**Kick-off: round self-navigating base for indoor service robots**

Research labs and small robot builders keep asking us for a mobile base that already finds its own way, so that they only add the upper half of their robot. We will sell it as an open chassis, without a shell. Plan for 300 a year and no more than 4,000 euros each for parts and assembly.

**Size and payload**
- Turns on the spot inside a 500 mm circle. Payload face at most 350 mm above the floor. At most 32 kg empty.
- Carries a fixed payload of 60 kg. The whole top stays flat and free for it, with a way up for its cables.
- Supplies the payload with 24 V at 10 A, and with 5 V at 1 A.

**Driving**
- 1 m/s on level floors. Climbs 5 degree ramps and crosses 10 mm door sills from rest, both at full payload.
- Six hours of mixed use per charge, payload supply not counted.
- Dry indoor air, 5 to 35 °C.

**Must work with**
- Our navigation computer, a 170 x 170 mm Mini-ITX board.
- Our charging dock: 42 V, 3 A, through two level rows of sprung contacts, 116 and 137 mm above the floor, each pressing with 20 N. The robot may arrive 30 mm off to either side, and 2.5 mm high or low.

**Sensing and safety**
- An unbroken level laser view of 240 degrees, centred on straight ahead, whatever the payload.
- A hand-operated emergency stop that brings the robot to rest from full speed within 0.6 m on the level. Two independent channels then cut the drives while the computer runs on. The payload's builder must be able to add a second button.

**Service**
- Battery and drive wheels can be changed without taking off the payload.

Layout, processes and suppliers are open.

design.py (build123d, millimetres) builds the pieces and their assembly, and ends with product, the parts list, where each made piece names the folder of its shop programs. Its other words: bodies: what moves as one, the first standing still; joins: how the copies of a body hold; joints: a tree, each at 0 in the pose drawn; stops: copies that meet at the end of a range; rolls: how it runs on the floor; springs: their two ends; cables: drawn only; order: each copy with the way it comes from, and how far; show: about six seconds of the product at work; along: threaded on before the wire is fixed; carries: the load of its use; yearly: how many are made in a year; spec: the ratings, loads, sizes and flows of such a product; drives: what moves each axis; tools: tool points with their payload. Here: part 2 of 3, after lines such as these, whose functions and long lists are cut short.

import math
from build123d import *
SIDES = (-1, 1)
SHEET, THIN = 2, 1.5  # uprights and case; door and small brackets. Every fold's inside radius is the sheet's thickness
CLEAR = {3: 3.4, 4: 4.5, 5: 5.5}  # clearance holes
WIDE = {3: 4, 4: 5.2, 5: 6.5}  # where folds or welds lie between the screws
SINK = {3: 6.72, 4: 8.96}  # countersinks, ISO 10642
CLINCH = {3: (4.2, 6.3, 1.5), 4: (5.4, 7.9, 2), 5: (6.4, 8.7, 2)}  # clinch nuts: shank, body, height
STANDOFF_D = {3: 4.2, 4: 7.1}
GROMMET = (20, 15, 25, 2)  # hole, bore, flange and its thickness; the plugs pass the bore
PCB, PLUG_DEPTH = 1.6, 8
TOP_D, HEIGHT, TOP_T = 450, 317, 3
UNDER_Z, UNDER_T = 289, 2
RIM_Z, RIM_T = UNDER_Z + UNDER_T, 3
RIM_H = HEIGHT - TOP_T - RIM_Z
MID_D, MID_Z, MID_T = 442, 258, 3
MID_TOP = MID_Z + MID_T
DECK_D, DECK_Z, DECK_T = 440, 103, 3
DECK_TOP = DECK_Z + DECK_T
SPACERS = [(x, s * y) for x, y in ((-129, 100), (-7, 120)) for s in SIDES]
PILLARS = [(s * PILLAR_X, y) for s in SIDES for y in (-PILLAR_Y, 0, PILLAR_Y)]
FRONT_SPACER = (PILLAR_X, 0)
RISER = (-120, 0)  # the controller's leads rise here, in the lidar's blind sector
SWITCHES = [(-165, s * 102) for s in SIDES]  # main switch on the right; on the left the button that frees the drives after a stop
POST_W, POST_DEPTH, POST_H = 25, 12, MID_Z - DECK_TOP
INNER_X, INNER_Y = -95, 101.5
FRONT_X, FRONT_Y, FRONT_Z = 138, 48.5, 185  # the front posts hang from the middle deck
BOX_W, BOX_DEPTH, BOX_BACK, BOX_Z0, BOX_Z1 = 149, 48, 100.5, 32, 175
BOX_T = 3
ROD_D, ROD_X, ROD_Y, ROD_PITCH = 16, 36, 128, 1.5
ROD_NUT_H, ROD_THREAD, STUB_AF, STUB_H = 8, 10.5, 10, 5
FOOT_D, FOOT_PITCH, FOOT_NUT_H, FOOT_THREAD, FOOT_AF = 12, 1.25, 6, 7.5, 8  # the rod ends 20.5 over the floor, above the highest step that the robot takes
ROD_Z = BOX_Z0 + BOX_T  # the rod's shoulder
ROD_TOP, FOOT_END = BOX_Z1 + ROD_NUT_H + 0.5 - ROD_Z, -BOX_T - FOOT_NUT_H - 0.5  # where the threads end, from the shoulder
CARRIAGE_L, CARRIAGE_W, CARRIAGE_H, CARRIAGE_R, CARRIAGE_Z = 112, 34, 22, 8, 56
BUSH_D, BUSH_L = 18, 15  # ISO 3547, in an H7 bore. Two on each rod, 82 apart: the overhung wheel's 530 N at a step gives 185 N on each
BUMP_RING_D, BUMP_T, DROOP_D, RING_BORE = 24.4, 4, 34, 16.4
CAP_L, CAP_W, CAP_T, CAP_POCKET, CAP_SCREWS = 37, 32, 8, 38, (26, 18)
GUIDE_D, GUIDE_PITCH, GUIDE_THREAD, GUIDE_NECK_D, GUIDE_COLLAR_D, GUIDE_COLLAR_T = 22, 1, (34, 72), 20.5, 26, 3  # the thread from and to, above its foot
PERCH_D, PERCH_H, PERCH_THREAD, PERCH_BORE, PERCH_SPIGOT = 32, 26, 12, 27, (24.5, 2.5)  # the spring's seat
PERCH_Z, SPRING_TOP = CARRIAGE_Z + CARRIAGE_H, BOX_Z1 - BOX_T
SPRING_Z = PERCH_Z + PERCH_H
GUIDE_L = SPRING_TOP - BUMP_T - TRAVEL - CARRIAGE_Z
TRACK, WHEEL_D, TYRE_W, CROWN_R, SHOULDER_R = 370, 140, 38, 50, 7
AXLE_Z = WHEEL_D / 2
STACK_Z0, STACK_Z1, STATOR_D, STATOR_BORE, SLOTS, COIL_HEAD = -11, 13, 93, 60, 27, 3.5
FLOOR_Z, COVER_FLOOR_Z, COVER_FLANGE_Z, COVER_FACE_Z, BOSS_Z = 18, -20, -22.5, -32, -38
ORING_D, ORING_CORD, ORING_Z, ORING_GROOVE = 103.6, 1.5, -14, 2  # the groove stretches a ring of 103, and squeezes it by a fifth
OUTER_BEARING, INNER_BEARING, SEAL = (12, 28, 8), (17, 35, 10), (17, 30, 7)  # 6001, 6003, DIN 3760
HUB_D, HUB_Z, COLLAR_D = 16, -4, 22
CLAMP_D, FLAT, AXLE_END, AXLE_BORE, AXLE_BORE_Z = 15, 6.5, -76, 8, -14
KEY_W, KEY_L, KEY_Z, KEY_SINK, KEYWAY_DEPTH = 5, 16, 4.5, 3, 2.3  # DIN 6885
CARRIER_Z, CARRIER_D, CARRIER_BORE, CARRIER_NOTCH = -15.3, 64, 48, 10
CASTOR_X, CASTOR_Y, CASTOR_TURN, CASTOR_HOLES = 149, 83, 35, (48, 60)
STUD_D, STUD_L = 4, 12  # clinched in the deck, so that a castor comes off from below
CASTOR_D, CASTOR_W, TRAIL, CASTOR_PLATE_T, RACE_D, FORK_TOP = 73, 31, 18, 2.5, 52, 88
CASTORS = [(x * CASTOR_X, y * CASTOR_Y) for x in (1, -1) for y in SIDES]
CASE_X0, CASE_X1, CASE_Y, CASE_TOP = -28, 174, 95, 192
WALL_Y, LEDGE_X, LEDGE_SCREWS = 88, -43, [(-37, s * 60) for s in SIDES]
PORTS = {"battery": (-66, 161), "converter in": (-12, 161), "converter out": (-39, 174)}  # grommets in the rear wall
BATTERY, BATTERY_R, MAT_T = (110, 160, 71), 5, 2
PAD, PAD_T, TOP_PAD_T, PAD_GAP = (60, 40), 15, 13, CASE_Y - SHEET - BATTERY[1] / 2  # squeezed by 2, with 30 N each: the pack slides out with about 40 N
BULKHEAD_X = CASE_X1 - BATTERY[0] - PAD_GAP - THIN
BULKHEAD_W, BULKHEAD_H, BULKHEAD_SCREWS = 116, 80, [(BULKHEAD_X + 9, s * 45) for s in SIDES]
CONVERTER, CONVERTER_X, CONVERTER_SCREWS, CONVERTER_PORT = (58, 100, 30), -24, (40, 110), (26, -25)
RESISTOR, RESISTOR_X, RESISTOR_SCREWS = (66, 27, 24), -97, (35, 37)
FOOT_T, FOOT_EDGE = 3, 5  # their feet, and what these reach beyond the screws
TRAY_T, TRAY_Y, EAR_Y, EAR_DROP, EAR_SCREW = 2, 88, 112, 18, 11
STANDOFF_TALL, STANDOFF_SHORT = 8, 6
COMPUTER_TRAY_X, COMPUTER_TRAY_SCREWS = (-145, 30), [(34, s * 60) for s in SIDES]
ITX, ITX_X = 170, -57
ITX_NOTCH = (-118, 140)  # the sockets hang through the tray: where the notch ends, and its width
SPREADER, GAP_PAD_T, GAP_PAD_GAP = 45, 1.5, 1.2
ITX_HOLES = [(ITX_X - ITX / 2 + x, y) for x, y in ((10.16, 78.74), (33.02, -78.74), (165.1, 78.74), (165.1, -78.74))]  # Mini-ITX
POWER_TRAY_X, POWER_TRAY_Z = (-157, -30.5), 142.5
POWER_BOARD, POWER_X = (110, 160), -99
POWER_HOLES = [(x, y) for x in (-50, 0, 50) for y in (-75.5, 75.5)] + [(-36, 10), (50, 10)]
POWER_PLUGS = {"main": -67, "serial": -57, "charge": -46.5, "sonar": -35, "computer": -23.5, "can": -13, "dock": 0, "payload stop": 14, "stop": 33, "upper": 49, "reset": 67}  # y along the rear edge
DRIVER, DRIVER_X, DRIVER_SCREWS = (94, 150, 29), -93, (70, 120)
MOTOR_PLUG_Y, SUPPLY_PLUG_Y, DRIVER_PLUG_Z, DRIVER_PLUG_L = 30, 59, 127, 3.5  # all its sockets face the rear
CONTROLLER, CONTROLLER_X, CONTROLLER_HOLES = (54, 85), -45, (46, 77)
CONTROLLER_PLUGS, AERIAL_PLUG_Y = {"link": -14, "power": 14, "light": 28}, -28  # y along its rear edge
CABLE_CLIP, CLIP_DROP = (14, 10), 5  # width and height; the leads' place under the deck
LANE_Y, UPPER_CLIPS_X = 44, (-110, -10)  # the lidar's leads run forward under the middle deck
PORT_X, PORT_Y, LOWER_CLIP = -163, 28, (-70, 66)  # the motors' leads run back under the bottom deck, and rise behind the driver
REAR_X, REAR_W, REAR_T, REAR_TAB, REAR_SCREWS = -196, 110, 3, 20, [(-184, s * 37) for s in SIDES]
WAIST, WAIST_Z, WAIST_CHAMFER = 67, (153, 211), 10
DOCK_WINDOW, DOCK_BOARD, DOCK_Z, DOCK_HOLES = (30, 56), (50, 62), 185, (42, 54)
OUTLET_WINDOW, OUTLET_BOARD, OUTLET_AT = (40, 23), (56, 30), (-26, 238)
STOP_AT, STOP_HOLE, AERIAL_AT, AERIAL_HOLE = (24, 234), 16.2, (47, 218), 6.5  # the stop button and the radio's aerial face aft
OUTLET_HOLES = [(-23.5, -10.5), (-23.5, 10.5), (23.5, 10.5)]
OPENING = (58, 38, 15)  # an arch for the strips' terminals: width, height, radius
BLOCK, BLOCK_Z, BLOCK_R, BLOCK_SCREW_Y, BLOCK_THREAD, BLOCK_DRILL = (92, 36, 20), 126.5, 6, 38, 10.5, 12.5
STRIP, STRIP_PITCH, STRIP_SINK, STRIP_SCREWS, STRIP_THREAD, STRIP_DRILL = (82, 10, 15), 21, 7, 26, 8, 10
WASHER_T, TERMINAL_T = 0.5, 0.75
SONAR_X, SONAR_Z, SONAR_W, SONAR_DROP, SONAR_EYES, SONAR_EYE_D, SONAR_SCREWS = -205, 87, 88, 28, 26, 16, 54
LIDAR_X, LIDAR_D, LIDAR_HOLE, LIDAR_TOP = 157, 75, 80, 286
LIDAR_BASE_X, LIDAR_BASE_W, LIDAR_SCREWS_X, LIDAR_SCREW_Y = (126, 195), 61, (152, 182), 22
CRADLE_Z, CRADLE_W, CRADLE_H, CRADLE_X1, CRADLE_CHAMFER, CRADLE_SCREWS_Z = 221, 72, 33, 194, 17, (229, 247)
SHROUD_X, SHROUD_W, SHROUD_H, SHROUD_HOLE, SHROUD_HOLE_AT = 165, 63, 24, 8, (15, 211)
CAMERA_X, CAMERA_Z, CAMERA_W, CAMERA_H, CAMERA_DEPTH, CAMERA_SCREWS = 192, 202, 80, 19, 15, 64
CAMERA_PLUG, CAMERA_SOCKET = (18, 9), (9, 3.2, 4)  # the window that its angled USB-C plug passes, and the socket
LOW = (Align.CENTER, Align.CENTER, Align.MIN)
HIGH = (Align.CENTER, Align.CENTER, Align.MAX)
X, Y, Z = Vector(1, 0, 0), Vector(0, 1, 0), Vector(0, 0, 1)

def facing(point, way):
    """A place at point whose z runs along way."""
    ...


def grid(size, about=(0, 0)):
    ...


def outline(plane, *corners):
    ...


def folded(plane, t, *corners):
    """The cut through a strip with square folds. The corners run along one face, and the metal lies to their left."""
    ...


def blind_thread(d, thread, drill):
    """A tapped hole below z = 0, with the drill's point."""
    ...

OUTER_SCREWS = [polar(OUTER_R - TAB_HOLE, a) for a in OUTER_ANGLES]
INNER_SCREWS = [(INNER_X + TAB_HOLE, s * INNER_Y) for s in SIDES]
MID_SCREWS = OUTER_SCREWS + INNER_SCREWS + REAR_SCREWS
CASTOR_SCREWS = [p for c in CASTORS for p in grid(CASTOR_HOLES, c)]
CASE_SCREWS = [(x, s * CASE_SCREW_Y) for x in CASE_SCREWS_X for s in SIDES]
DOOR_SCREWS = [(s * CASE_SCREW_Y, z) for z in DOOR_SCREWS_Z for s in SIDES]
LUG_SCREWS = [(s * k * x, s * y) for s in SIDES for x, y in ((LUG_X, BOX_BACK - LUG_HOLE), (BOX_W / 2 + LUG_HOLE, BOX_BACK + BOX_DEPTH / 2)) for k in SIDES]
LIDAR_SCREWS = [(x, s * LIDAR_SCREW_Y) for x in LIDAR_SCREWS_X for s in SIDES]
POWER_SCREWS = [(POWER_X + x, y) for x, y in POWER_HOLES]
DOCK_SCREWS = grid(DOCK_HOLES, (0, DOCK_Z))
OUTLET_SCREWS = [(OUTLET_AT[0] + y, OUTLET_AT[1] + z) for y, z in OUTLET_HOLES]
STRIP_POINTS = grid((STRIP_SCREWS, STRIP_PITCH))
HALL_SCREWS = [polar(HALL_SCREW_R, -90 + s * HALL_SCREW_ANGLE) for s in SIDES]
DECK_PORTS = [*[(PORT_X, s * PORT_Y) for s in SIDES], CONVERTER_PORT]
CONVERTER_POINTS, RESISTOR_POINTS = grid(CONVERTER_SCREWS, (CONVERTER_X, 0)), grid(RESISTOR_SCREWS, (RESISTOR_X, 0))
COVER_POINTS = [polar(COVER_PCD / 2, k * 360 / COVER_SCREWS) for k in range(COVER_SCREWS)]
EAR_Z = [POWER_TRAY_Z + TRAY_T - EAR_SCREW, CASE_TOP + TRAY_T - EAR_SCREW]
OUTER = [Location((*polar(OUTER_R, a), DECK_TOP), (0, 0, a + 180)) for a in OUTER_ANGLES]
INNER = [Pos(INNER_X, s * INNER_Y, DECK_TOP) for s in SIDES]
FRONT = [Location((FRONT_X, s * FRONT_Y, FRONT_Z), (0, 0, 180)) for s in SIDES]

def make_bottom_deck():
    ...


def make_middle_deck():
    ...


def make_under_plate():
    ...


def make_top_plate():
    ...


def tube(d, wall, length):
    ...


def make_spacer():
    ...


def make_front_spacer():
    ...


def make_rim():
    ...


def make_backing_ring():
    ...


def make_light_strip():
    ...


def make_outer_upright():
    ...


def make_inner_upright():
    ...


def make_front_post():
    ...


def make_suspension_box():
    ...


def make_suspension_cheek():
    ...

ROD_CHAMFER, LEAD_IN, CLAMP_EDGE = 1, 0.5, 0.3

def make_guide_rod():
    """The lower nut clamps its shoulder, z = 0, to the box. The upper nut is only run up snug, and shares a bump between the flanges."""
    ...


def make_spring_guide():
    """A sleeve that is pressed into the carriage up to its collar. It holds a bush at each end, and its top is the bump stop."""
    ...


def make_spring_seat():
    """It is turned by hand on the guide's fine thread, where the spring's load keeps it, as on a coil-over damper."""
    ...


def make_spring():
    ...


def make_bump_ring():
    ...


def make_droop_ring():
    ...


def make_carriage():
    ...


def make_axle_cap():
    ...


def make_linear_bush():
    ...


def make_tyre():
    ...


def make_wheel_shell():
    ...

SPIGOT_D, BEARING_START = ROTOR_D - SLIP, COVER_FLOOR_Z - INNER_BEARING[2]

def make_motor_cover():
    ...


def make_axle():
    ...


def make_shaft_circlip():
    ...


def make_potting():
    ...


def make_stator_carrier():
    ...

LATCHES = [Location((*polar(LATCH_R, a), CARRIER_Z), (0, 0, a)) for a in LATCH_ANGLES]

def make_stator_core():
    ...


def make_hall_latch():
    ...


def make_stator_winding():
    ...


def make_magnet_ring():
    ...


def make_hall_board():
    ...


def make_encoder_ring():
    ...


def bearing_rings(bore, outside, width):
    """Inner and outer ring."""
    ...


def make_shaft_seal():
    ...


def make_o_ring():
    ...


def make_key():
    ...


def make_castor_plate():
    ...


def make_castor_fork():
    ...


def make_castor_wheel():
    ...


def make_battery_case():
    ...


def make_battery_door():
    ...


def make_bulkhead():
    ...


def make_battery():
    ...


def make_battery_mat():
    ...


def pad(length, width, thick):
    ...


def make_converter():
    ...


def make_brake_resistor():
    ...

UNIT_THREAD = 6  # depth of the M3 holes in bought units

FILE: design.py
def tray(x0, x1):
    """An aluminium plate with two ears folded down behind the inner uprights. With the rear bracket off, it slides out backward."""
    fold, relief = 2 * TRAY_T, TRAY_Y + 3
    root = INNER_X - fold - 2
    half = [(x1, TRAY_Y), (root, TRAY_Y), (root, EAR_Y), (x0 + 36, EAR_Y), (x0, TRAY_Y)]
    with BuildPart() as plate:
        with BuildSketch() as plan:
            add(outline(Plane.XY, *half, *[(x, -y) for x, y in half[::-1]]))
            fillet([v for v in plan.vertices() if abs(v.X - root) > 1], 3)
        extrude(amount=TRAY_T)
        for s in SIDES:
            extrude(folded(Plane.XZ.offset(-s * relief), TRAY_T, (INNER_X, TRAY_T - EAR_DROP), (INNER_X, TRAY_T), (root, TRAY_T)), EAR_Y - relief, Y * s)
            with Locations(facing((INNER_X, s * INNER_Y, TRAY_T - EAR_SCREW), X)):
                Hole(WIDE[4] / 2)
    return plate.part


def make_computer_tray():
    with BuildPart() as plate:
        add(tray(*COMPUTER_TRAY_X))
        with BuildSketch():  # tabs, whose screws lie clear of the board
            with Locations(*COMPUTER_TRAY_SCREWS):
                RectangleRounded(14, 14, 3)
        extrude(amount=TRAY_T)
        with BuildSketch():
            with Locations((ITX_NOTCH[0], 0)):
                RectangleRounded(ITX, ITX_NOTCH[1], 3, align=(Align.MAX, Align.CENTER))
        extrude(amount=TRAY_T, mode=Mode.SUBTRACT)
        for points, d in ((ITX_HOLES, STANDOFF_D[3]), (COMPUTER_TRAY_SCREWS, WIDE[3])):
            with Locations(*points):
                Hole(d / 2)
    return plate.part


def make_power_tray():
    with BuildPart() as plate:
        add(tray(*POWER_TRAY_X))
        for points, d in ((POWER_SCREWS, STANDOFF_D[3]), (LEDGE_SCREWS, WIDE[3]), (grid(DRIVER_SCREWS, (DRIVER_X, 0)), CLEAR[3])):
            with Locations(*points):
                Hole(d / 2)
    return plate.part


BOARD_R, BOARD_HOLE = 2, 3.2


def bare_board(size, holes):
    with BuildPart() as board:
        with BuildSketch():
            RectangleRounded(*size, BOARD_R)
            with Locations(*holes):
                Circle(BOARD_HOLE / 2, mode=Mode.SUBTRACT)
        extrude(amount=PCB)
    return board.part


def make_power_board():
    return bare_board(POWER_BOARD, POWER_HOLES)


def make_dock_board():
    return bare_board(DOCK_BOARD, grid(DOCK_HOLES))


OUTLET_BOARD_HOLES = [(-y, z) for y, z in OUTLET_HOLES]  # its parts face the rear


def make_outlet_board():
    return bare_board(OUTLET_BOARD, OUTLET_BOARD_HOLES)


RJ45, USB_A, DE_9, DC_JACK = (21, 16, 13.5), (14, 14.5, 7), (12.5, 31, 12.5), (14.5, 9, 11)  # depth, width, height
ITX_SOCKETS = {"serial": (-53, DE_9), "computer": (POWER_PLUGS["computer"], DC_JACK), "link": (-4, USB_A), "payload usb": (16, USB_A), "lidar": (LANE_Y - 3, RJ45), "payload lan": (60, RJ45)}


def make_computer():
    """A thin Mini-ITX board, with its low parts and its one row of sockets turned down."""
    gap = STANDOFF_TALL - TRAY_T
    with BuildPart() as board:
        add(bare_board((ITX, ITX), [(x - ITX_X, y) for x, y in ITX_HOLES]))
        with Locations((5, 11, PCB)):
            Box(15, 14, 12, align=LOW)
        Box(SPREADER, SPREADER, gap - GAP_PAD_GAP, align=HIGH)  # the processor's heat goes through a soft pad into the tray
        with Locations((0, 55)):  # memory
            Box(68, 30, 3.5, align=HIGH)
        for y, size in ITX_SOCKETS.values():
            with Locations((-ITX / 2, y)):
                Box(*size, align=(Align.MIN, Align.CENTER, Align.MAX))
        with Locations((ITX / 2 - 4, 0)):  # the camera's USB header, 1.25 pitch
            Box(8, 10, gap - 1, align=HIGH)
    return board.part


def make_controller():
    with BuildPart() as board:
        add(bare_board(CONTROLLER, grid(CONTROLLER_HOLES)))
        with Locations((0, 0, PCB)):
            Box(24, 24, 2.5, align=LOW)
            with Locations(*[(4 - CONTROLLER[0] / 2, y) for y in CONTROLLER_PLUGS.values()]):  # sockets
                Box(8, 12, 6, align=LOW)
            with Locations((1.5 - CONTROLLER[0] / 2, AERIAL_PLUG_Y)):  # U.FL, for the aerial
                Cylinder(1.5, 2.5, align=LOW)
    return board.part


def make_motor_driver():
    with BuildPart() as unit:  # it hangs under z = 0
        Box(*DRIVER, align=HIGH)
        with Locations(Plane((-DRIVER[0] / 2, 0, DRIVER_PLUG_Z - POWER_TRAY_Z), Y, -X)):  # keyed sockets: a round one for each motor, supply and CAN
            with GridLocations(2 * MOTOR_PLUG_Y, 0, 2, 1):
                Cylinder(6.5, DRIVER_PLUG_L, align=LOW)
            with Locations((SUPPLY_PLUG_Y, 0), (POWER_PLUGS["can"], 0)):
                Box(11, 6, DRIVER_PLUG_L, align=LOW)
        with Locations(*grid(DRIVER_SCREWS)):
            Hole(3 / 2, UNIT_THREAD)
    return unit.part


def make_cable_clip():
    across, high = CABLE_CLIP
    with BuildPart() as clip:  # it sticks under z = 0, and the leads run along x
        Box(18, 18, 1.2, align=HIGH)
        extrude(outline(Plane.YZ, (-across / 2, -1.2), (-across / 2, -high), (across / 2, -high), (across / 2, -4), (across / 2 - 1.2, -4), (across / 2 - 1.2, 1.2 - high), (1.2 - across / 2, 1.2 - high),
                        (1.2 - across / 2, -1.2)), 4, both=True)
    return clip.part


# ---- Rear bracket, charging contacts and sonar


def make_rear_bracket():
    with BuildPart() as bracket:
        extrude(folded(Plane.XZ, REAR_T, (REAR_X + REAR_TAB, POST_H), (REAR_X, POST_H), (REAR_X, 0), (REAR_X + REAR_TAB, 0)), REAR_W / 2, both=True)
        with BuildSketch(Plane.YZ):
            RectangleRounded(OPENING[0], 2 * OPENING[1], OPENING[2])
        extrude(amount=REAR_X, mode=Mode.SUBTRACT)
        with BuildSketch(Plane((REAR_X, 0, -DECK_TOP), Y, X)):
            low, high = WAIST_Z
            for s in SIDES:
                add(outline(Plane.XY, (s * REAR_W, low), (s * (WAIST / 2 + WAIST_CHAMFER), low), (s * WAIST / 2, low + WAIST_CHAMFER), (s * WAIST / 2, high - WAIST_CHAMFER),
                            (s * (WAIST / 2 + WAIST_CHAMFER), high), (s * REAR_W, high)))
            with Locations((0, DOCK_Z + 1)):
                RectangleRounded(*DOCK_WINDOW, 4)
            with Locations((OUTLET_AT[0] + 4, OUTLET_AT[1] - 7.5)):
                RectangleRounded(*OUTLET_WINDOW, 1)
            with Locations(*DOCK_SCREWS, *OUTLET_SCREWS):
                Circle(STANDOFF_D[3] / 2)
            for points, d in (([(s * BLOCK_SCREW_Y, BLOCK_Z) for s in SIDES], CLEAR[4]), ([STOP_AT], STOP_HOLE), ([AERIAL_AT], AERIAL_HOLE)):
                with Locations(*points):
                    Circle(d / 2)
        extrude(amount=REAR_T, mode=Mode.SUBTRACT)
        with Locations(*REAR_SCREWS):
            Hole(CLINCH[4][0] / 2)
    return bracket.part


STRIP_PLAY = 0.2


def make_contact_block():
    with BuildPart() as block:  # insulates the strips
        with BuildSketch():
            RectangleRounded(*BLOCK[:2], BLOCK_R)
            with Locations(*STRIP_POINTS):
                Circle(CLEAR[4] / 2, mode=Mode.SUBTRACT)
        extrude(amount=BLOCK[2])
        with BuildSketch(Plane.XY.offset(BLOCK[2])):
            with GridLocations(0, STRIP_PITCH, 1, 2):
                SlotOverall(STRIP[0] + STRIP_PLAY, STRIP[1] + STRIP_PLAY)
        extrude(amount=-STRIP_SINK, mode=Mode.SUBTRACT)
        with Locations(*[facing((s * BLOCK_SCREW_Y, 0, 0), -Z) for s in SIDES]):
            add(blind_thread(4, BLOCK_THREAD, BLOCK_DRILL), mode=Mode.SUBTRACT)
    return block.part


STRIP_CHAMFER = 1.5


def make_charging_strip():
    with BuildPart() as strip:
        with BuildSketch():
            SlotOverall(*STRIP[:2])
        extrude(amount=STRIP[2])
        chamfer(strip.edges().group_by(Axis.Z)[-1], STRIP_CHAMFER)
        with Locations(*[facing((s * STRIP_SCREWS / 2, 0, 0), -Z) for s in SIDES]):
            add(blind_thread(4, STRIP_THREAD, STRIP_DRILL), mode=Mode.SUBTRACT)
    return strip.part


def make_ring_terminal():
    with BuildPart() as terminal:
        with BuildSketch():
            Circle(4)
            Rectangle(6.8, 2.8, align=(Align.MIN, Align.CENTER))
            Circle(4.3 / 2, mode=Mode.SUBTRACT)
        extrude(amount=TERMINAL_T)
        with Locations(facing((6.2, 0, 1.65), X)):  # crimp barrel
            add(tube(3.3, TERMINAL_T, 4.8))
    return terminal.part


# The stop button and the aerial stand on the bracket's outer face, z = 0
STOP_D, STOP_THREAD, STOP_COLLAR, STOP_HEAD, STOP_RISE, STOP_STEM, STOP_NUT_H, STOP_DEPTH = 16, 9.5, (20, 5), (30, 14), 27, 13, 4, 28
STOP_PANEL, STOP_TAB, STOP_TABS = 2, (2.8, 0.5, 6), (8.8, 13.3)  # the panel that its ring is drawn for; its solder tabs and their pitch


def make_stop_switch():
    with BuildPart() as body:
        Cylinder(STOP_COLLAR[0] / 2, STOP_COLLAR[1], align=LOW)
        fillet(body.edges().sort_by(Axis.Z)[-1], 1.2)
        Cylinder(STOP_D / 2, STOP_THREAD, align=HIGH)
        with Locations((0, 0, STOP_COLLAR[1])):
            Hole(STOP_STEM / 2 + 0.05, STOP_COLLAR[1])
    return body.part


def make_stop_head():
    d, high = STOP_HEAD
    with BuildPart() as head:
        with Locations((0, 0, STOP_RISE)):
            Cylinder(d / 2, high, align=HIGH)
            fillet(head.edges().sort_by(Axis.Z)[-1], high / 2)
            fillet(head.edges().sort_by(Axis.Z)[0], 1.5)
            Cylinder(STOP_STEM / 2, STOP_RISE - STOP_COLLAR[1] + 0.8, align=HIGH)
    return head.part


def make_stop_nut():
    with BuildPart() as ring:
        with Locations((0, 0, -STOP_PANEL)):
            Cylinder(STOP_COLLAR[0] / 2, STOP_NUT_H, align=HIGH)
            Hole(STOP_D / 2)
            with PolarLocations(STOP_COLLAR[0] / 2, 12):
                Hole(1)
    return ring.part


def make_stop_contacts():
    with BuildPart() as block:
        with BuildSketch(Plane.XY.offset(-STOP_THREAD)):  # coupling
            RectangleRounded(STOP_COLLAR[0], STOP_COLLAR[0], 2)
        extrude(amount=-6)
        with Locations((0, 0, -STOP_DEPTH)):
            with GridLocations(STOP_TABS[0], 0, 2, 1):
                Box(STOP_TABS[0] - 0.3, 17.8, STOP_DEPTH - STOP_THREAD, align=LOW)
            with Locations(*grid(STOP_TABS)):
                Box(*STOP_TAB, align=HIGH)
    return block.part


SMA_D, SMA_PITCH, SMA_THREAD, SMA_AF, SMA_NUT_H, SMA_TAIL = 6.35, 0.706, 8, 8, 2, 10  # SMA, 1/4-36 UNS
AERIAL_D, AERIAL_L, AERIAL_FOOT, AERIAL_OFF = 9, 50, 3.5, 12.5


def make_aerial_socket():
    with BuildPart() as jack:
        with Locations((0, 0, -REAR_T)):
            Cylinder(SMA_D / 2, REAR_T + SMA_THREAD, align=LOW)
            Cylinder(1.75, SMA_TAIL, align=HIGH)
        add(socket(-REAR_T, SMA_AF, SMA_NUT_H))
    return jack.part


def make_aerial():
    with BuildPart() as aerial:  # its rod hangs along -y
        with Locations((0, 0, AERIAL_FOOT)):
            Cylinder(AERIAL_D / 2, AERIAL_OFF + AERIAL_D / 2 - AERIAL_FOOT, align=LOW)
        with Locations(facing((0, 0, AERIAL_OFF), -Y)):
            Cylinder(AERIAL_D / 2 - 0.5, AERIAL_L, align=LOW)
        fillet(aerial.edges().sort_by(Axis.Y)[0], 3)
        Hole(SMA_D / 2, SMA_THREAD)
    return aerial.part


def make_sonar_bracket():
    with BuildPart() as bracket:  # it hangs under z = 0
        extrude(folded(Plane.XZ, THIN, (REAR_SCREWS[0][0] + 6, 0), (SONAR_X, 0), (SONAR_X, -SONAR_DROP)), SONAR_W / 2, both=True)
        with Locations(*REAR_SCREWS):
            Hole(CLEAR[4] / 2)
        for pitch, d in ((SONAR_EYES, SONAR_EYE_D + 1), (SONAR_SCREWS, CLEAR[3])):
            with Locations(*[facing((SONAR_X, s * pitch / 2, SONAR_Z - DECK_Z), X) for s in SIDES]):
                Hole(d / 2)
    return bracket.part


def make_sonar():
    with BuildPart() as unit:  # it looks along z
        Box(SONAR_SCREWS + 8, 20, 10, align=HIGH)
        with GridLocations(SONAR_EYES, 0, 2, 1):
            Cylinder(SONAR_EYE_D / 2, 8, align=LOW)
        with GridLocations(SONAR_SCREWS, 0, 2, 1):
            Hole(3 / 2, UNIT_THREAD)
    return unit.part


# ---- Lidar and camera


def make_lidar_cradle():
    half, fold = CRADLE_W / 2, 2 * THIN
    with BuildPart() as cradle:
        extrude(folded(Plane.YZ.offset(FRONT_X + fold + 0.5), THIN, (-half, CRADLE_H), (-half, 0), (half, 0), (half, CRADLE_H)), CRADLE_X1 - FRONT_X - fold - 0.5, X)
        for s in SIDES:  # flanges on the front posts
            flange = [(FRONT_X, s * (FRONT_Y + 10)), (FRONT_X, s * (half - THIN)), (FRONT_X + 10, s * (half - THIN))]
            extrude(folded(Plane.XY.offset(fold + 0.5), THIN, *flange[::s]), CRADLE_H - fold - 0.5, Z)
            with Locations(*[facing((FRONT_X, s * FRONT_Y, z - CRADLE_Z), X) for z in CRADLE_SCREWS_Z]):
                Hole(WIDE[3] / 2)
        extrude(outline(Plane.XZ, (CRADLE_X1, CRADLE_H), (CRADLE_X1 - CRADLE_CHAMFER, CRADLE_H), (CRADLE_X1, CRADLE_H - CRADLE_CHAMFER)), CRADLE_W, both=True, mode=Mode.SUBTRACT)
        with Locations(*LIDAR_SCREWS):
            Hole(CLEAR[3] / 2)
    return cradle.part


def make_lidar_shroud():
    half, fold, rear = SHROUD_W / 2, 2 * THIN, FRONT_X + THIN
    with BuildPart() as shroud:  # it hangs under z = 0
        extrude(folded(Plane.YZ.offset(rear), THIN, (half, -SHROUD_H), (half, 0), (-half, 0), (-half, -SHROUD_H)), SHROUD_X - rear - fold - 0.5, X)
        extrude(folded(Plane.XZ, THIN, (SHROUD_X, -SHROUD_H), (SHROUD_X, 0), (rear, 0)), half - fold - 0.5, both=True)
        with Locations(*LIDAR_SCREWS[:2]):
            Hole(CLEAR[3] / 2)
        with Locations(*[facing((SHROUD_X, s * SHROUD_HOLE_AT[0], SHROUD_HOLE_AT[1] - CRADLE_Z), X) for s in SIDES]):
            Hole(SHROUD_HOLE / 2)
    return shroud.part


def make_lidar():
    x0, x1 = LIDAR_BASE_X
    base = MID_Z - 1 - CRADLE_Z - THIN
    with BuildPart() as unit:
        with BuildSketch() as plan:
            with Locations(((x0 + x1) / 2, 0)):
                Rectangle(x1 - x0, LIDAR_BASE_W)
            fillet(plan.vertices().group_by(Axis.X)[0], 12)
        extrude(amount=base)
        with Locations((LIDAR_X, 0, base)):  # the scanning head
            Cylinder(LIDAR_D / 2, LIDAR_TOP - MID_Z + 1, align=LOW)
        fillet(unit.edges().sort_by(Axis.Z)[-1], 2)
        with Locations(*LIDAR_SCREWS):
            Hole(3 / 2, UNIT_THREAD)
    return unit.part


def make_camera_bracket():
    with BuildPart() as bracket:  # it hangs under z = 0
        extrude(folded(Plane.XZ, THIN, (CAMERA_X + THIN, CAMERA_Z - 8 - CRADLE_Z), (CAMERA_X + THIN, 0), (LIDAR_SCREWS_X[1] - 7, 0)), CAMERA_W / 2 + 2, both=True)
        with Locations(*LIDAR_SCREWS[2:]):
            Hole(CLEAR[3] / 2)
        with BuildSketch(Plane((CAMERA_X, 0, CAMERA_Z - CRADLE_Z), Y, X)):
            SlotOverall(*CAMERA_PLUG)
            with GridLocations(CAMERA_SCREWS, 0, 2, 1):
                Circle(STANDOFF_D[3] / 2)
        extrude(amount=THIN, mode=Mode.SUBTRACT)
    return bracket.part


CAMERA_PCB, CAMERA_WALL = 1, 1


def make_camera_board():
    with BuildPart() as board:  # the camera looks along z
        Box(CAMERA_W - 2, CAMERA_H + 0.6, CAMERA_PCB, align=LOW)
        Box(*CAMERA_SOCKET, align=HIGH)
        with GridLocations(CAMERA_SCREWS, 0, 2, 1):
            Hole(BOARD_HOLE / 2)
    return board.part


def make_camera_frame():
    with BuildPart() as frame:
        Box(CAMERA_W, CAMERA_H, CAMERA_DEPTH, align=LOW)
        offset(amount=-CAMERA_WALL, openings=frame.faces().sort_by(Axis.Z)[-1])
        with Locations((0, 0, 5)):  # notches in the end walls
            Box(CAMERA_W, 6, CAMERA_DEPTH, align=LOW, mode=Mode.SUBTRACT)
        with GridLocations(CAMERA_SCREWS, 0, 2, 1):
            Hole(BOARD_HOLE / 2)
    return frame.part


OPTICS, LENS_PITCH, LENS_H, PROJECTOR, PROJECTOR_SCREWS = (52, 15, 9), 15, 3.5, (16, 15, 2), (12, 12)
OPTICS_SCREWS = [*[(x, y, OPTICS[2] + PROJECTOR[2]) for x, y in grid(PROJECTOR_SCREWS, (-LENS_PITCH, 0))], (-24.5, -3, OPTICS[2])]


def make_camera_optics():
    with BuildPart() as optics:
        Box(*OPTICS, align=LOW)
        with Locations((-LENS_PITCH, 0, OPTICS[2])):  # projector
            Box(*PROJECTOR, align=LOW)
        for x, d in ((-LENS_PITCH, 11), (0, 9), (LENS_PITCH, 14)):  # its lens, the colour lens and the infrared lens
            with Locations((x, 0, OPTICS[2])):
                Cylinder(d / 2, LENS_H, align=LOW)
        with Locations((0, 0, OPTICS[2] + LENS_H)):
            with Locations((-LENS_PITCH, 0), (0, 0)):
                Hole(3.5, 1)
            with Locations((LENS_PITCH, 0)):  # the filter's window
                Box(6, 8, 1, align=HIGH, mode=Mode.SUBTRACT)
    return optics.part


def make_optics_screw():
    with BuildPart() as head:  # only its head
        Cylinder(1.4, 1.2, align=LOW)
        fillet(head.edges().sort_by(Axis.Z)[-1], 0.6)
        add(socket(1.2, 0.9, 0.6), mode=Mode.SUBTRACT)
    return head.part


# ---- Standard parts
BUTTON_HEADS = {2.5: (4.7, 1.4, 1.5), 3: (5.7, 1.65, 2), 4: (7.6, 2.2, 2.5), 5: (9.5, 2.75, 3)}  # ISO 7380: across, high, key


def socket(z, key, depth):
    with BuildPart() as hollow:
        with BuildSketch(Plane.XY.offset(z)):
            RegularPolygon(key / 2, 6, major_radius=False)
        extrude(amount=-depth)
    return hollow.part


def button_screw(d, length):
    across, high, key = BUTTON_HEADS[d]
    with BuildPart() as screw:
        with BuildSketch(Plane.XZ):
            with BuildLine():
                Polyline((0.62 * key, high), (0, high), (0, -length), (0.4 * d, -length), (d / 2, 0.1 * d - length), (d / 2, 0), (across / 2, 0), (across / 2, 0.15 * high))
                RadiusArc((across / 2, 0.15 * high), (0.62 * key, high), -0.6 * across)
            make_face()
        revolve(axis=Axis.Z)
        add(socket(high, key, 0.65 * high), mode=Mode.SUBTRACT)
    return screw.part


def sunk_screw(d, length):
    with BuildPart() as screw:
        revolve(outline(Plane.XZ, (0, 0), (SINK[d] / 2, 0), (d / 2, (d - SINK[d]) / 2), (d / 2, 0.1 * d - length), (0.4 * d, -length), (0, -length)), Axis.Z)
        add(socket(0, BUTTON_HEADS[d][2], 0.44 * d), mode=Mode.SUBTRACT)
    return screw.part


def nut(d, flats, high, collar=0):
    corner = flats / math.sqrt(3)
    bevel = (corner - flats / 2) * 0.8
    with BuildPart() as piece:
        add(socket(high, flats, high))
        revolve(outline(Plane.XZ, (0, 0), (flats / 2 - 0.01, 0), (corner + 0.01, bevel), (corner + 0.01, high - bevel), (flats / 2 - 0.01, high), (0, high)), Axis.Z, mode=Mode.INTERSECT)
        if collar:  # nylon insert
            with Locations((0, 0, high)):
                Cone(0.47 * flats, 0.4 * flats, collar, align=LOW)
        Hole(d / 2)
    return piece.part


def clinch_nut(d):
    shank, body, high = CLINCH[d]
    with BuildPart() as piece:
        Cylinder(body / 2, high, align=LOW)
        Cylinder(shank / 2, 0.9, align=HIGH)
        Hole(d / 2)
    return piece.part


def clinch_stud(d, length):
    with BuildPart() as stud:  # its head lies flush in the sheet, at z = 0
        Cylinder(d / 2, length, align=LOW)
        chamfer(stud.edges().sort_by(Axis.Z)[-1], 0.12 * d)
    return stud.part


def standoff(d, length):
    return tube(STANDOFF_D[d], (STANDOFF_D[d] - d) / 2, length)


def grommet(hole, bore, flange, thick, panel):
    with BuildPart() as ring:  # the panel lies below z = 0
        with Locations((0, 0, 0), (0, 0, -panel - thick)):
            Cylinder(flange / 2, thick, align=LOW)
        fillet(ring.edges(), 0.4 * thick)
        Cylinder(hole / 2, panel, align=HIGH)
        Hole(bore / 2)
    return ring.part


SWITCH_DEPTH = 37


def make_switch():
    with BuildPart() as switch:
        Cylinder(11, 5, align=LOW)
        chamfer(switch.edges().sort_by(Axis.Z)[-1], 0.8)
        with Locations((0, 0, 5)):
            Cylinder(7.3, 0.3, align=LOW)  # the button
        Cylinder(9.5, 16, align=HIGH)
        Cylinder(8.5, SWITCH_DEPTH - 7, align=HIGH)
        with GridLocations(4.75, 0, 3, 1):  # tabs
            Box(0.5, 2.8, SWITCH_DEPTH, align=HIGH)
    return switch.part


# ---- Places
HALVES = [Rot(0, 0, 0), Rot(0, 0, 180)]  # right and left drive
HUBS = [half * Location((0, -TRACK / 2, AXLE_Z), (90, 0, 0)) for half in HALVES]
BOXES = [half * Pos(0, -BOX_BACK, BOX_Z0) for half in HALVES]
RODS = [half * Pos(s * ROD_X, -ROD_Y) for half in HALVES for s in SIDES]
HEADINGS = [-CASTOR_TURN, CASTOR_TURN, 180 + CASTOR_TURN, 180 - CASTOR_TURN]
FORKS = [Location((x, y, 0), (0, 0, a)) for (x, y), a in zip(CASTORS, HEADINGS)]
ROLLERS = [fork * Location((TRAIL, 0, CASTOR_D / 2), (90, 0, 0)) for fork in FORKS]
BATTERY_X = CASE_X1 - BATTERY[0] / 2
BLOCK_AT = Plane((REAR_X, 0, BLOCK_Z), -Y, -X).location
STOP_ON, AERIAL_ON = (Plane((REAR_X, *at), -Y, -X).location for at in (STOP_AT, AERIAL_AT))
CAMERA_AT = Plane((CAMERA_X + STANDOFF_SHORT, 0, CAMERA_Z), Y, X).location
REAR_BOARDS_X = REAR_X + REAR_T - STANDOFF_SHORT
POWER_Z, ITX_Z, CONTROLLER_Z = POWER_TRAY_Z + STANDOFF_TALL, CASE_TOP + STANDOFF_TALL, UNDER_Z + STANDOFF_SHORT


def up(points, z):
    return [Pos(x, y, z) for x, y in points]


def down(points, z):
    return [facing((x, y, z), -Z) for x, y in points]


def fore(points, x):
    return [facing((x, y, z), X) for y, z in points]


def aft(points, x):
    return [facing((x, y, z), -X) for y, z in points]


def tab_nuts(points, thick):
    """A clinch nut in the foot tab and one in the head tab at each point."""
    return [place for p in points for place in up([p], DECK_TOP + thick) + down([p], MID_Z - thick)]


EARS = [(s * INNER_Y, z) for s in SIDES for z in EAR_Z]
CRADLE_SCREWS = [(s * FRONT_Y, z) for s in SIDES for z in CRADLE_SCREWS_Z]
CAMERA_POINTS = [(s * CAMERA_SCREWS / 2, CAMERA_Z) for s in SIDES]
CONTACT_POINTS = grid((STRIP_SCREWS, STRIP_PITCH), (0, BLOCK_Z))

if __name__ == "__main__":
    m3x6, m3x8, m4x8 = button_screw(3, 6), button_screw(3, 8), button_screw(4, 8)
    clinch3, clinch4 = clinch_nut(3), clinch_nut(4)
    tall, short = standoff(3, STANDOFF_TALL), standoff(3, STANDOFF_SHORT)
    small_inner, small_outer = bearing_rings(*OUTER_BEARING)
    large_inner, large_outer = bearing_rings(*INNER_BEARING)

    def copies(piece, places):
        return [place * piece for place in places]

    assembly = Compound(children=[
        Pos(0, 0, DECK_Z) * make_bottom_deck(),  # Bottom deck-1
        *copies(grommet(*GROMMET, DECK_T), up(DECK_PORTS, DECK_TOP) + up([RISER], MID_TOP)),  # Deck grommet
        *copies(make_castor_plate(), up(CASTORS, 0)),  # Castor plate
        *copies(make_castor_fork(), FORKS),  # Castor fork
        *copies(make_castor_wheel(), ROLLERS),  # Castor wheel
        *copies(clinch_stud(STUD_D, STUD_L), down(CASTOR_SCREWS, DECK_TOP)),  # Castor stud
        *copies(nut(4, 7, 3.2, 1.8), down(CASTOR_SCREWS, DECK_Z - CASTOR_PLATE_T)),  # Castor nut
        *copies(make_outer_upright(), OUTER),  # Outer upright
        *copies(make_inner_upright(), INNER),  # Inner upright
        *copies(clinch4, tab_nuts(OUTER_SCREWS + INNER_SCREWS, SHEET) + tab_nuts(REAR_SCREWS, REAR_T)),  # Tab nut
        *copies(clinch4, fore(EARS, INNER_X + SHEET)),  # Ear nut
        *copies(m4x8, down(OUTER_SCREWS + INNER_SCREWS, DECK_Z)),  # Foot screw

        *copies(make_suspension_box(), BOXES),  # Suspension box
        *copies(make_suspension_cheek(), [box * Pos(0, -BOX_DEPTH / 2) * half * Pos(BOX_W / 2, 0) for box in BOXES for half in HALVES]),  # Suspension cheek
        *copies(clinch_nut(5), up(LUG_SCREWS, DECK_TOP + BOX_T)),  # Lug nut
        *copies(button_screw(5, 10), down(LUG_SCREWS, DECK_Z)),  # Lug screw
        *copies(make_guide_rod(), [rod * Pos(0, 0, ROD_Z) for rod in RODS]),  # Guide rod
        *copies(nut(ROD_D, 24, ROD_NUT_H), [rod * Pos(0, 0, BOX_Z1) for rod in RODS]),  # Top nut
        *copies(nut(FOOT_D, 18, FOOT_NUT_H), [rod * facing((0, 0, BOX_Z0), -Z) for rod in RODS]),  # Bottom nut
        *copies(make_bump_ring(), [rod * Pos(0, 0, SPRING_TOP - BUMP_T) for rod in RODS]),  # Bump ring
        *copies(make_spring(), [rod * Pos(0, 0, SPRING_Z) for rod in RODS]),  # Spring
        *copies(make_droop_ring(), [rod * Pos(0, 0, ROD_Z) for rod in RODS]),  # Droop ring
        *copies(make_carriage(), [half * Pos(0, -ROD_Y, CARRIAGE_Z) for half in HALVES]),  # Carriage

        *copies(make_spring_guide(), [rod * Pos(0, 0, CARRIAGE_Z) for rod in RODS]),  # Spring guide
        *copies(make_linear_bush(), [rod * Location((0, 0, CARRIAGE_Z + z), (0, 0, 90)) for rod in RODS for z in (0, GUIDE_L - BUSH_L)]),  # Linear bush
        *copies(make_spring_seat(), [rod * Pos(0, 0, PERCH_Z) for rod in RODS]),  # Spring seat
        *copies(make_axle_cap(), [half * Pos(0, -ROD_Y, AXLE_Z - FLAT - CAP_T) for half in HALVES]),  # Axle cap
        *copies(button_screw(5, 16), [half * p for half in HALVES for p in down(grid(CAP_SCREWS, (0, -ROD_Y)), AXLE_Z - FLAT - CAP_T)]),  # Cap screw

        *copies(make_axle(), HUBS),  # Axle
        *copies(make_key(), [hub * Plane((0, HUB_D / 2 - KEY_SINK, KEY_Z), Z, Y).location for hub in HUBS]),  # Key
        *copies(make_stator_carrier(), HUBS),  # Stator carrier
        *copies(make_shaft_circlip(), [hub * Pos(0, 0, STACK_Z1) for hub in HUBS]),  # Shaft circlip
        *copies(make_potting(), [hub * Pos(0, 0, AXLE_END + LEAD_IN) for hub in HUBS]),  # Potting
        *copies(make_stator_core(), HUBS),  # Stator core
        *copies(make_stator_winding(), HUBS),  # Stator winding
        *copies(make_hall_board(), [hub * Pos(0, 0, CARRIER_Z - PCB) for hub in HUBS]),  # Hall board
        *copies(make_hall_latch(), [hub * p for hub in HUBS for p in LATCHES]),  # Hall latch
        *copies(button_screw(2.5, 6), [hub * p for hub in HUBS for p in down(HALL_SCREWS, CARRIER_Z - PCB)]),  # Hall screw
        *copies(small_inner, [hub * Pos(0, 0, FLOOR_Z) for hub in HUBS]),  # Shell bearing inner ring
        *copies(small_outer, [hub * Pos(0, 0, FLOOR_Z) for hub in HUBS]),  # Shell bearing outer ring
        *copies(large_inner, [hub * Pos(0, 0, BEARING_START) for hub in HUBS]),  # Cover bearing inner ring
        *copies(large_outer, [hub * Pos(0, 0, BEARING_START) for hub in HUBS]),  # Cover bearing outer ring
        *copies(make_wheel_shell(), HUBS),  # Wheel shell
        *copies(make_magnet_ring(), HUBS),  # Magnet ring
        *copies(make_tyre(), HUBS),  # Tyre
        *copies(make_motor_cover(), HUBS),  # Motor cover
        *copies(make_o_ring(), [hub * Pos(0, 0, ORING_Z) for hub in HUBS]),  # O-ring
        *copies(make_shaft_seal(), [hub * Pos(0, 0, BOSS_Z) for hub in HUBS]),  # Shaft seal
        *copies(make_encoder_ring(), [hub * Pos(0, 0, COVER_FLOOR_Z) for hub in HUBS]),  # Encoder ring
        *copies(sunk_screw(3, 10), [hub * p for hub in HUBS for p in down(COVER_POINTS, COVER_FLANGE_Z)]),  # Cover screw

        Pos(0, 0, DECK_TOP) * make_battery_case(),  # Battery case-1
        *copies(clinch3, up(CASE_SCREWS, DECK_TOP + SHEET) + down(COMPUTER_TRAY_SCREWS, CASE_TOP - SHEET) + down(LEDGE_SCREWS, POWER_TRAY_Z - SHEET) + aft(DOOR_SCREWS, CASE_X1 - SHEET)),  # Case nut
        *copies(grommet(*GROMMET, SHEET), aft(PORTS.values(), CASE_X0)),  # Case grommet
        *copies(m3x8, down(CASE_SCREWS + BULKHEAD_SCREWS, DECK_Z)),  # Case screw
        Pos(0, 0, DECK_TOP) * make_bulkhead(),  # Bulkhead-1
        *copies(clinch3, up(BULKHEAD_SCREWS, DECK_TOP + THIN)),  # Bulkhead nut
        Pos(CONVERTER_X, 0, DECK_Z) * make_converter(),  # Converter-1
        *copies(m4x8, down(CONVERTER_POINTS, DECK_Z - FOOT_T)),  # Converter screw
        Pos(RESISTOR_X, 0, DECK_Z) * make_brake_resistor(),  # Brake resistor-1
        *copies(m4x8, down(RESISTOR_POINTS, DECK_Z - FOOT_T)),  # Resistor screw
        Pos(BATTERY_X, 0, DECK_TOP) * make_battery_mat(),  # Battery mat-1
        Pos(BATTERY_X, 0, DECK_TOP + MAT_T) * make_battery(),  # Battery-1
        *copies(pad(*PAD, PAD_T), [Plane((BULKHEAD_X + THIN, 0, 140), Y, X).location, *[Plane((BATTERY_X, s * (CASE_Y - SHEET), 145), X, Y * -s).location for s in SIDES]]),  # Foam pad
        Plane((95, 0, CASE_TOP - SHEET), Y, -Z).location * pad(*PAD, TOP_PAD_T),  # Top foam pad-1
        Plane((CASE_X1, 0, DECK_TOP), Y, X).location * make_battery_door(),  # Battery door-1
        *copies(m3x6, fore(DOOR_SCREWS, CASE_X1 + THIN)),  # Door screw

        Pos(0, 0, POWER_TRAY_Z) * make_power_tray(),  # Power tray-1
        Pos(0, 0, CASE_TOP) * make_computer_tray(),  # Computer tray-1
        *copies(tall, up(POWER_SCREWS, POWER_TRAY_Z) + up(ITX_HOLES, CASE_TOP)),  # Tray standoff
        *copies(m4x8, aft(EARS, INNER_X - TRAY_T)),  # Ear screw
        *copies(m3x6, up(LEDGE_SCREWS, POWER_TRAY_Z + TRAY_T) + up(COMPUTER_TRAY_SCREWS, CASE_TOP + TRAY_T)),  # Tray screw
        Pos(DRIVER_X, 0, POWER_TRAY_Z) * make_motor_driver(),  # Motor driver-1
        *copies(m3x6, up(grid(DRIVER_SCREWS, (DRIVER_X, 0)), POWER_TRAY_Z + TRAY_T)),  # Driver screw
        Pos(POWER_X, 0, POWER_Z) * make_power_board(),  # Power board-1
        *copies(m3x6, up(POWER_SCREWS, POWER_Z + PCB)),  # Power board screw
        Pos(ITX_X, 0, CASE_TOP + TRAY_T) * pad(SPREADER, SPREADER, GAP_PAD_T),  # Thermal pad-1
        Pos(ITX_X, 0, ITX_Z) * make_computer(),  # Computer-1
        *copies(m3x6, up(ITX_HOLES, ITX_Z + PCB)),  # Computer screw

        Pos(0, 0, DECK_TOP) * make_rear_bracket(),  # Rear bracket-1
        *copies(button_screw(4, 10), down(REAR_SCREWS, DECK_Z - THIN)),  # Rear screw
        *copies(short, aft(DOCK_SCREWS + OUTLET_SCREWS, REAR_X + REAR_T)),  # Rear standoff
        Plane((REAR_BOARDS_X - PCB, 0, DOCK_Z), Y, X).location * make_dock_board(),  # Dock board-1
        Plane((REAR_BOARDS_X, *OUTLET_AT), -Y, -X).location * make_outlet_board(),  # Outlet board-1
        *copies(m3x6, aft(DOCK_SCREWS + OUTLET_SCREWS, REAR_BOARDS_X - PCB)),  # Rear board screw
        STOP_ON * make_stop_switch(),  # Stop switch-1
        STOP_ON * make_stop_head(),  # Stop head-1
        STOP_ON * Pos(0, 0, STOP_PANEL - REAR_T) * make_stop_nut(),  # Stop nut-1
        STOP_ON * make_stop_contacts(),  # Stop contacts-1
        AERIAL_ON * make_aerial_socket(),  # Aerial socket-1
        AERIAL_ON * nut(SMA_D, SMA_AF, SMA_NUT_H),  # Aerial nut-1
        AERIAL_ON * make_aerial(),  # Aerial-1
        BLOCK_AT * make_contact_block(),  # Contact block-1
        *copies(button_screw(4, 12), fore([(s * BLOCK_SCREW_Y, BLOCK_Z) for s in SIDES], REAR_X + REAR_T)),  # Block screw
        *copies(make_charging_strip(), [BLOCK_AT * Pos(0, s * STRIP_PITCH / 2, BLOCK[2] - STRIP_SINK) for s in SIDES]),  # Charging strip
        *copies(tube(9, (9 - 4.3) / 2, WASHER_T), fore(CONTACT_POINTS, REAR_X)),  # Wave washer
        *copies(make_ring_terminal(), [Plane((REAR_X + WASHER_T, y, z), -Y, X).location for y, z in CONTACT_POINTS[2:]]),  # Ring terminal
        *copies(button_screw(4, 20), fore(CONTACT_POINTS[:2], REAR_X + WASHER_T) + fore(CONTACT_POINTS[2:], REAR_X + WASHER_T + TERMINAL_T)),  # Strip screw
        Pos(0, 0, DECK_Z) * make_sonar_bracket(),  # Sonar bracket-1
        Plane((SONAR_X + THIN, 0, SONAR_Z), Y, -X).location * make_sonar(),  # Sonar-1
        *copies(m3x6, aft([(s * SONAR_SCREWS / 2, SONAR_Z) for s in SIDES], SONAR_X)),  # Sonar screw

        Pos(0, 0, CRADLE_Z) * make_lidar_cradle(),  # Lidar cradle-1
        *copies(m3x6, fore(CRADLE_SCREWS, FRONT_X + THIN)),  # Cradle screw
        Pos(0, 0, CRADLE_Z + THIN) * make_lidar(),  # Lidar-1
        Pos(0, 0, CRADLE_Z) * make_lidar_shroud(),  # Lidar shroud-1
        Pos(0, 0, CRADLE_Z) * make_camera_bracket(),  # Camera bracket-1
        *copies(m3x8, down(LIDAR_SCREWS, CRADLE_Z - THIN)),  # Lidar screw
        *copies(short, fore(CAMERA_POINTS, CAMERA_X)),  # Camera standoff
        CAMERA_AT * make_camera_board(),  # Camera board-1
        CAMERA_AT * Pos(0, 0, CAMERA_PCB) * make_camera_frame(),  # Camera frame-1
        CAMERA_AT * Pos(0, 0, CAMERA_PCB + CAMERA_WALL) * make_camera_optics(),  # Camera optics-1
        *copies(make_optics_screw(), [CAMERA_AT * Pos(x, y, CAMERA_PCB + CAMERA_WALL + z) for x, y, z in OPTICS_SCREWS]),  # Optics screw
        *copies(m3x6, fore(CAMERA_POINTS, CAMERA_X + STANDOFF_SHORT + CAMERA_PCB + CAMERA_WALL)),  # Camera screw

        Pos(0, 0, MID_Z) * make_middle_deck(),  # Middle deck-1
        *copies(sunk_screw(4, 8), up(MID_SCREWS, MID_TOP)),  # Deck screw
        *copies(make_front_post(), FRONT),  # Front post
        *copies(clinch3, aft(CRADLE_SCREWS, FRONT_X - SHEET)),  # Post nut
        *copies(make_cable_clip(), up([(x, LANE_Y) for x in UPPER_CLIPS_X], MID_Z) + up([(LOWER_CLIP[0], s * LOWER_CLIP[1]) for s in SIDES], DECK_Z)),  # Cable clip
        *copies(make_spacer(), up(SPACERS, MID_Z)),  # Spacer
        Pos(*FRONT_SPACER, MID_Z) * make_front_spacer(),  # Front spacer-1
        Pos(0, 0, UNDER_Z) * make_under_plate(),  # Under plate-1
        Pos(*RISER, RIM_Z) * grommet(*GROMMET, UNDER_T),  # Plate grommet-1
        Pos(0, 0, RIM_Z) * make_backing_ring(),  # Backing ring-1
        *copies(standoff(4, UNDER_T + RIM_H), up(PILLARS, UNDER_Z)),  # Pillar
        *copies(short, up(grid(CONTROLLER_HOLES, (CONTROLLER_X, 0)), UNDER_Z)),  # Controller standoff
        Pos(CONTROLLER_X, 0, CONTROLLER_Z) * make_controller(),  # Controller-1
        *copies(m3x6, up(grid(CONTROLLER_HOLES, (CONTROLLER_X, 0)), CONTROLLER_Z + PCB)),  # Controller screw
        Pos(*SWITCHES[0], MID_TOP) * make_switch(),  # Main switch-1
        Pos(*SWITCHES[1], MID_TOP) * make_switch(),  # Reset switch-1
        *copies(nut(19, 22, 3), down(SWITCHES, MID_Z)),  # Switch nut
        Pos(0, 0, RIM_Z + 3) * make_light_strip(),  # Light strip-1
        Pos(0, 0, RIM_Z) * make_rim(),  # Rim-1
        Pos(0, 0, HEIGHT - TOP_T) * make_top_plate(),  # Top plate-1
        *copies(sunk_screw(4, 10), up(PILLARS, HEIGHT)),  # Top screw
    ])


# ---- The product


def each(name, *numbers):
    return [f"{name}-{n}" for n in numbers]


def span(name, first, last):
    return each(name, *range(first, last + 1))


def put(copies, way=None, travel=30):
    return {"put": copies, "from": list(way), "travel": travel} if way else {"put": copies}


def by_path(copies, *moves):
    return {"put": copies, "path": [list(m) for m in moves]}


def group(name, *steps):
    return {"group": name, "steps": list(steps)}


def joined(how, host, copies):
    return [[c, host, how] for c in copies]


def made(name, material, finish, **more):
    return {name: {"folder": name.lower().replace(" ", "_"), "material": material, "finish": finish, **more}}


def standard(size, finish, *names):
    return {n: {"bought": size, "finish": finish} for n in names}


def unit(name, sold_as, material, finish, grams, **more):
    return {name: {"bought": sold_as, "material": material, "finish": finish, "grams": grams, **more}}


def tapped(points, way):
    return [{"male": False, "d": 3, "pitch": 0.5, "from": [x, y, 0], "to": [x, y, way * UNIT_THREAD]} for x, y in points]


def threaded(male, d, pitch, start, end):
    """A thread along the piece's z."""
    return [{"male": male, "d": d, "pitch": pitch, "from": [0, 0, start], "to": [0, 0, end]}]


def run(body, r, *corners):
    """Points and directions along straight runs that are joined by bends of radius r."""
    p = [Vector(c) for c in corners]
    ways = [(b - a).normalized() for a, b in zip(p, p[1:])]
    stops = [(p[0], ways[0])]
    for corner, a, b in zip(p[1:], ways, ways[1:]):
        reach = r * math.tan(math.radians(a.get_angle(b)) / 2)
        stops += [(corner - a * reach, a), (corner + b * reach, b)]
    stops.append((p[-1], ways[-1]))
    return [[body, list(at), list(way)] for k, (at, way) in enumerate(stops) if k == 0 or (at - stops[k - 1][0]).length > 0.5]


def lead(d, *corners, finish="black rubber", bend=3.6):
    return {"d": d, "finish": finish, "through": run("frame", bend * d, *corners)}


DRIVES = [("right", 1, -1), ("left", 2, 1)]  # name, copy, side
CORNERS = ["front right", "front left", "rear right", "rear left"]
BLACK, DARK, WHITE = "#2b2b2d paint", "blackened steel", "white paint"
CASTOR = "swivel castor, top plate 73 x 61, 73 x 31 rubber wheel on ball bearings, 60 kg"
FOAM = "self-adhesive pad of soft polyurethane foam, 15 kPa at 25 %, faced with slick PET film"
STOP = "emergency stop button 16 mm, 30 mm head, twist release, 2 NC"
SMA = "SMA bulkhead socket with nut, on a 250 mm U.FL lead"
MOTOR = "frameless outer-rotor torque motor 106 x 24, 27 slots with Hall notches, 30 poles, 36 V, 5 N m at 3.5 A, 12 N m peak, 200 rpm"
CAMERA = "depth camera module 80 x 19, 0.4 to 2 m, 59 x 46 deg, USB, 5 V 2 W"
SWITCH_THREAD = threaded(True, 19, 1, 0, -16)
ROD_THREADS = threaded(True, ROD_D, ROD_PITCH, ROD_TOP, ROD_TOP - ROD_THREAD) + threaded(True, FOOT_D, FOOT_PITCH, FOOT_END, FOOT_END + FOOT_THREAD)

PIECES = {
    # A wheel of the loaded robot strikes a step with 530 N, which bends the cheeks' lugs with 245 MPa
    **{k: v for name in ("Bottom deck", "Suspension box", "Suspension cheek") for k, v in made(name, "structural steel S355", BLACK).items()},
    **made("Middle deck", "mild steel S235", BLACK), **made("Under plate", "mild steel S235", BLACK),
    **made("Top plate", "aluminium 5052-H32", BLACK), **made("Spacer", "mild steel S235", BLACK), **made("Front spacer", "mild steel S235", BLACK),
    **made("Backing ring", "steel DC01", BLACK), **made("Rim", "acrylic", "white plastic"),
    **{k: v for name in ("Battery case", "Battery door", "Bulkhead", "Sonar bracket", "Lidar cradle", "Lidar shroud", "Camera bracket") for k, v in made(name, "steel DC01", BLACK).items()},
    **{k: v for name in ("Outer upright", "Inner upright", "Front post", "Rear bracket") for k, v in made(name, "mild steel S235", BLACK).items()},
    **made("Computer tray", "aluminium 5052-H32", BLACK), **made("Power tray", "aluminium 5052-H32", BLACK),
    **made("Guide rod", "hardened shaft steel", "chrome", threads=ROD_THREADS), **made("Spring", "spring steel", "nickel"),
    **made("Spring guide", "free-cutting steel 11SMnPb30", "nickel", threads=threaded(True, GUIDE_D, GUIDE_PITCH, *GUIDE_THREAD[::-1])),
    **made("Spring seat", "aluminium 6061-T6", "aluminium", threads=threaded(False, GUIDE_D, GUIDE_PITCH, PERCH_H - PERCH_THREAD, PERCH_H + PERCH_SPIGOT[1])),
    **made("Bump ring", "rubber NBR", "black rubber"), **made("Droop ring", "rubber NBR", "black rubber"), **made("Battery mat", "PC", "black plastic"),
    **made("Carriage", "aluminium 6061-T6", "aluminium"), **made("Axle cap", "mild steel S235", "zinc steel"),
    **made("Axle", "alloy steel 42CrMo4", "blackened steel"), **made("Stator carrier", "aluminium 6061-T6", "aluminium"),
    **made("Wheel shell", "aluminium 6061-T6", WHITE), **made("Motor cover", "aluminium 6061-T6", "aluminium"), **made("Tyre", "rubber NR", "black rubber"),
    **made("Contact block", "acetal (POM)", "black plastic"), **made("Charging strip", "brass C360", "brass"),  # the strips have a flash of gold over nickel
    **{k: v for name in ("Power board", "Dock board", "Outlet board", "Hall board") for k, v in made(name, "FR4", "green").items()},

    **unit("Castor plate", CASTOR, "steel", BLACK, 140), **unit("Castor fork", CASTOR, "steel", BLACK, 230), **unit("Castor wheel", CASTOR, "rubber", "#303032 rubber", 120),
    **unit("Stator core", MOTOR, "laminated silicon steel", "steel", 450), **unit("Stator winding", MOTOR, "copper", "copper", 230), **unit("Magnet ring", MOTOR, "steel ring with neodymium magnets", "nickel", 330),
    **unit("Encoder ring", "magnetic encoder ring 82 x 70 x 1.5, axial, 120 poles", "bonded ferrite", "dark grey plastic", 8),
    **unit("Hall latch", "Hall latch A1220LUA, TO-92S, 3 to 24 V", "epoxy", "black plastic", 0.1),
    **unit("Linear bush", "wrapped composite bush 16 x 18 x 15", "steel, lined with bronze and PTFE", "tin", 6),
    **unit("Shaft circlip", "shaft circlip DIN 471 16 x 1, groove 15.2 x 1.1", "spring steel", "blackened spring steel", 0.8, flexible=True),
    **unit("Potting", "neutral-curing silicone sealant, 0.2 ml", "silicone", "black rubber", 0.2),
    **unit("Shaft seal", "rotary shaft seal 17 x 30 x 7, type A, nbr", "rubber", "black rubber", 7.4),
    **unit("Key", "parallel key DIN6885 A 5 x 5 x 16, steel C45", "steel C45", "bright steel", 2.9),
    **unit("Deck grommet", "rubber grommet for a 20 mm hole, 20 x 15, 3 mm panel", "rubber", "black rubber", 2.2, flexible=True),
    **unit("Case grommet", "rubber grommet for a 20 mm hole, 20 x 15, 2 mm panel", "rubber", "black rubber", 2, flexible=True),
    **unit("Plate grommet", "rubber grommet for a 20 mm hole, 20 x 15, 2 mm panel", "rubber", "black rubber", 2, flexible=True),
    **unit("Foam pad", f"{FOAM}, 60 x 40 x {PAD_T}", "foam", "black foam", 3), **unit("Top foam pad", f"{FOAM}, 60 x 40 x {TOP_PAD_T}", "foam", "black foam", 3),
    **unit("Thermal pad", "self-adhesive silicone thermal pad 45 x 45 x 1.5, 3 W/m K", "silicone", "grey rubber", 8),
    **unit("Cable clip", "self-adhesive cable clip 18 x 18 x 10", "PA6", "black plastic", 1),
    **unit("Ring terminal", "crimp ring terminal M4, bare, 0.5-1.5 mm2", "copper, tinned", "tin", 0.6),
    **unit("Battery", "lithium-ion battery pack 10S4P, 37 V 10 Ah, with 30 A protection board and thermistor", "lithium cells in shrink sleeve", "#1f3f8f plastic", 2300),
    **unit("Converter", "potted step-down converter, 30 to 60 V in, 24 V 16 A out", "aluminium", "dark grey paint", 300),
    **unit("Brake resistor", "aluminium-housed braking resistor 1.5 ohm 100 W, with a twin lead", "aluminium", "dark grey paint", 115),
    **unit("Motor driver", "dual-channel servo driver for hub motors, 24 to 48 V, 2 x 15 A, CAN, Hall and encoder inputs", "aluminium", "dark grey paint", 430, threads=tapped(grid(DRIVER_SCREWS), -1)),
    **unit("Computer", "thin Mini-ITX computer board with a flat heat spreader, fanless x86, 2 Ethernet, RS-232, USB, 12 V 15 W", "FR4", "#0c8a14 plastic", 300),
    **unit("Controller", "single-board computer 85 x 54, quad-core ARM 1.2 GHz, Wi-Fi and Bluetooth on a U.FL socket, 5 V 4 W", "FR4", "#0c8a14 plastic", 45),
    **unit("Lidar", "2D lidar, 25 m, 270 deg, Ethernet, 12 V 4 W", "PC", "black plastic", 280, threads=tapped(LIDAR_SCREWS, 1)),  # its threads, and the sonar's, are brass inserts
    **unit("Camera board", CAMERA, "FR4", "#0c8a14 plastic", 6), **unit("Camera frame", CAMERA, "aluminium", "dark grey paint", 11), **unit("Camera optics", CAMERA, "PC", "black plastic", 14),
    **unit("Optics screw", CAMERA, "stainless steel 304", "stainless steel", 0.05),
    **unit("Sonar", "ultrasonic ranger, 2 cm to 2 m, 5 V 0.1 W", "ABS", "black plastic", 18, threads=tapped([(s * SONAR_SCREWS / 2, 0) for s in SIDES], -1)),
    **unit("Light strip", "addressable LED strip in a silicone sleeve, 12 x 2.8, 1.4 m, 5 V 5 W", "silicone", "white plastic", 55),
    **unit("Main switch", "panel push switch 19 mm, latching, normally open, 5 A", "stainless steel 304", "stainless steel", 25, threads=SWITCH_THREAD),
    **unit("Reset switch", "panel push switch 19 mm, momentary, normally open, 5 A", "stainless steel 304", "stainless steel", 25, threads=SWITCH_THREAD),
    **unit("Switch nut", "panel nut M19 x 1", "nickel brass", "nickel", 4, threads=threaded(False, 19, 1, 0, 3)),
    **unit("Stop switch", STOP, "PA6", "#e8c010 plastic", 5, threads=threaded(True, STOP_D, 1, -0.5, -STOP_THREAD)), **unit("Stop head", STOP, "PC", "#c0281e plastic", 6),
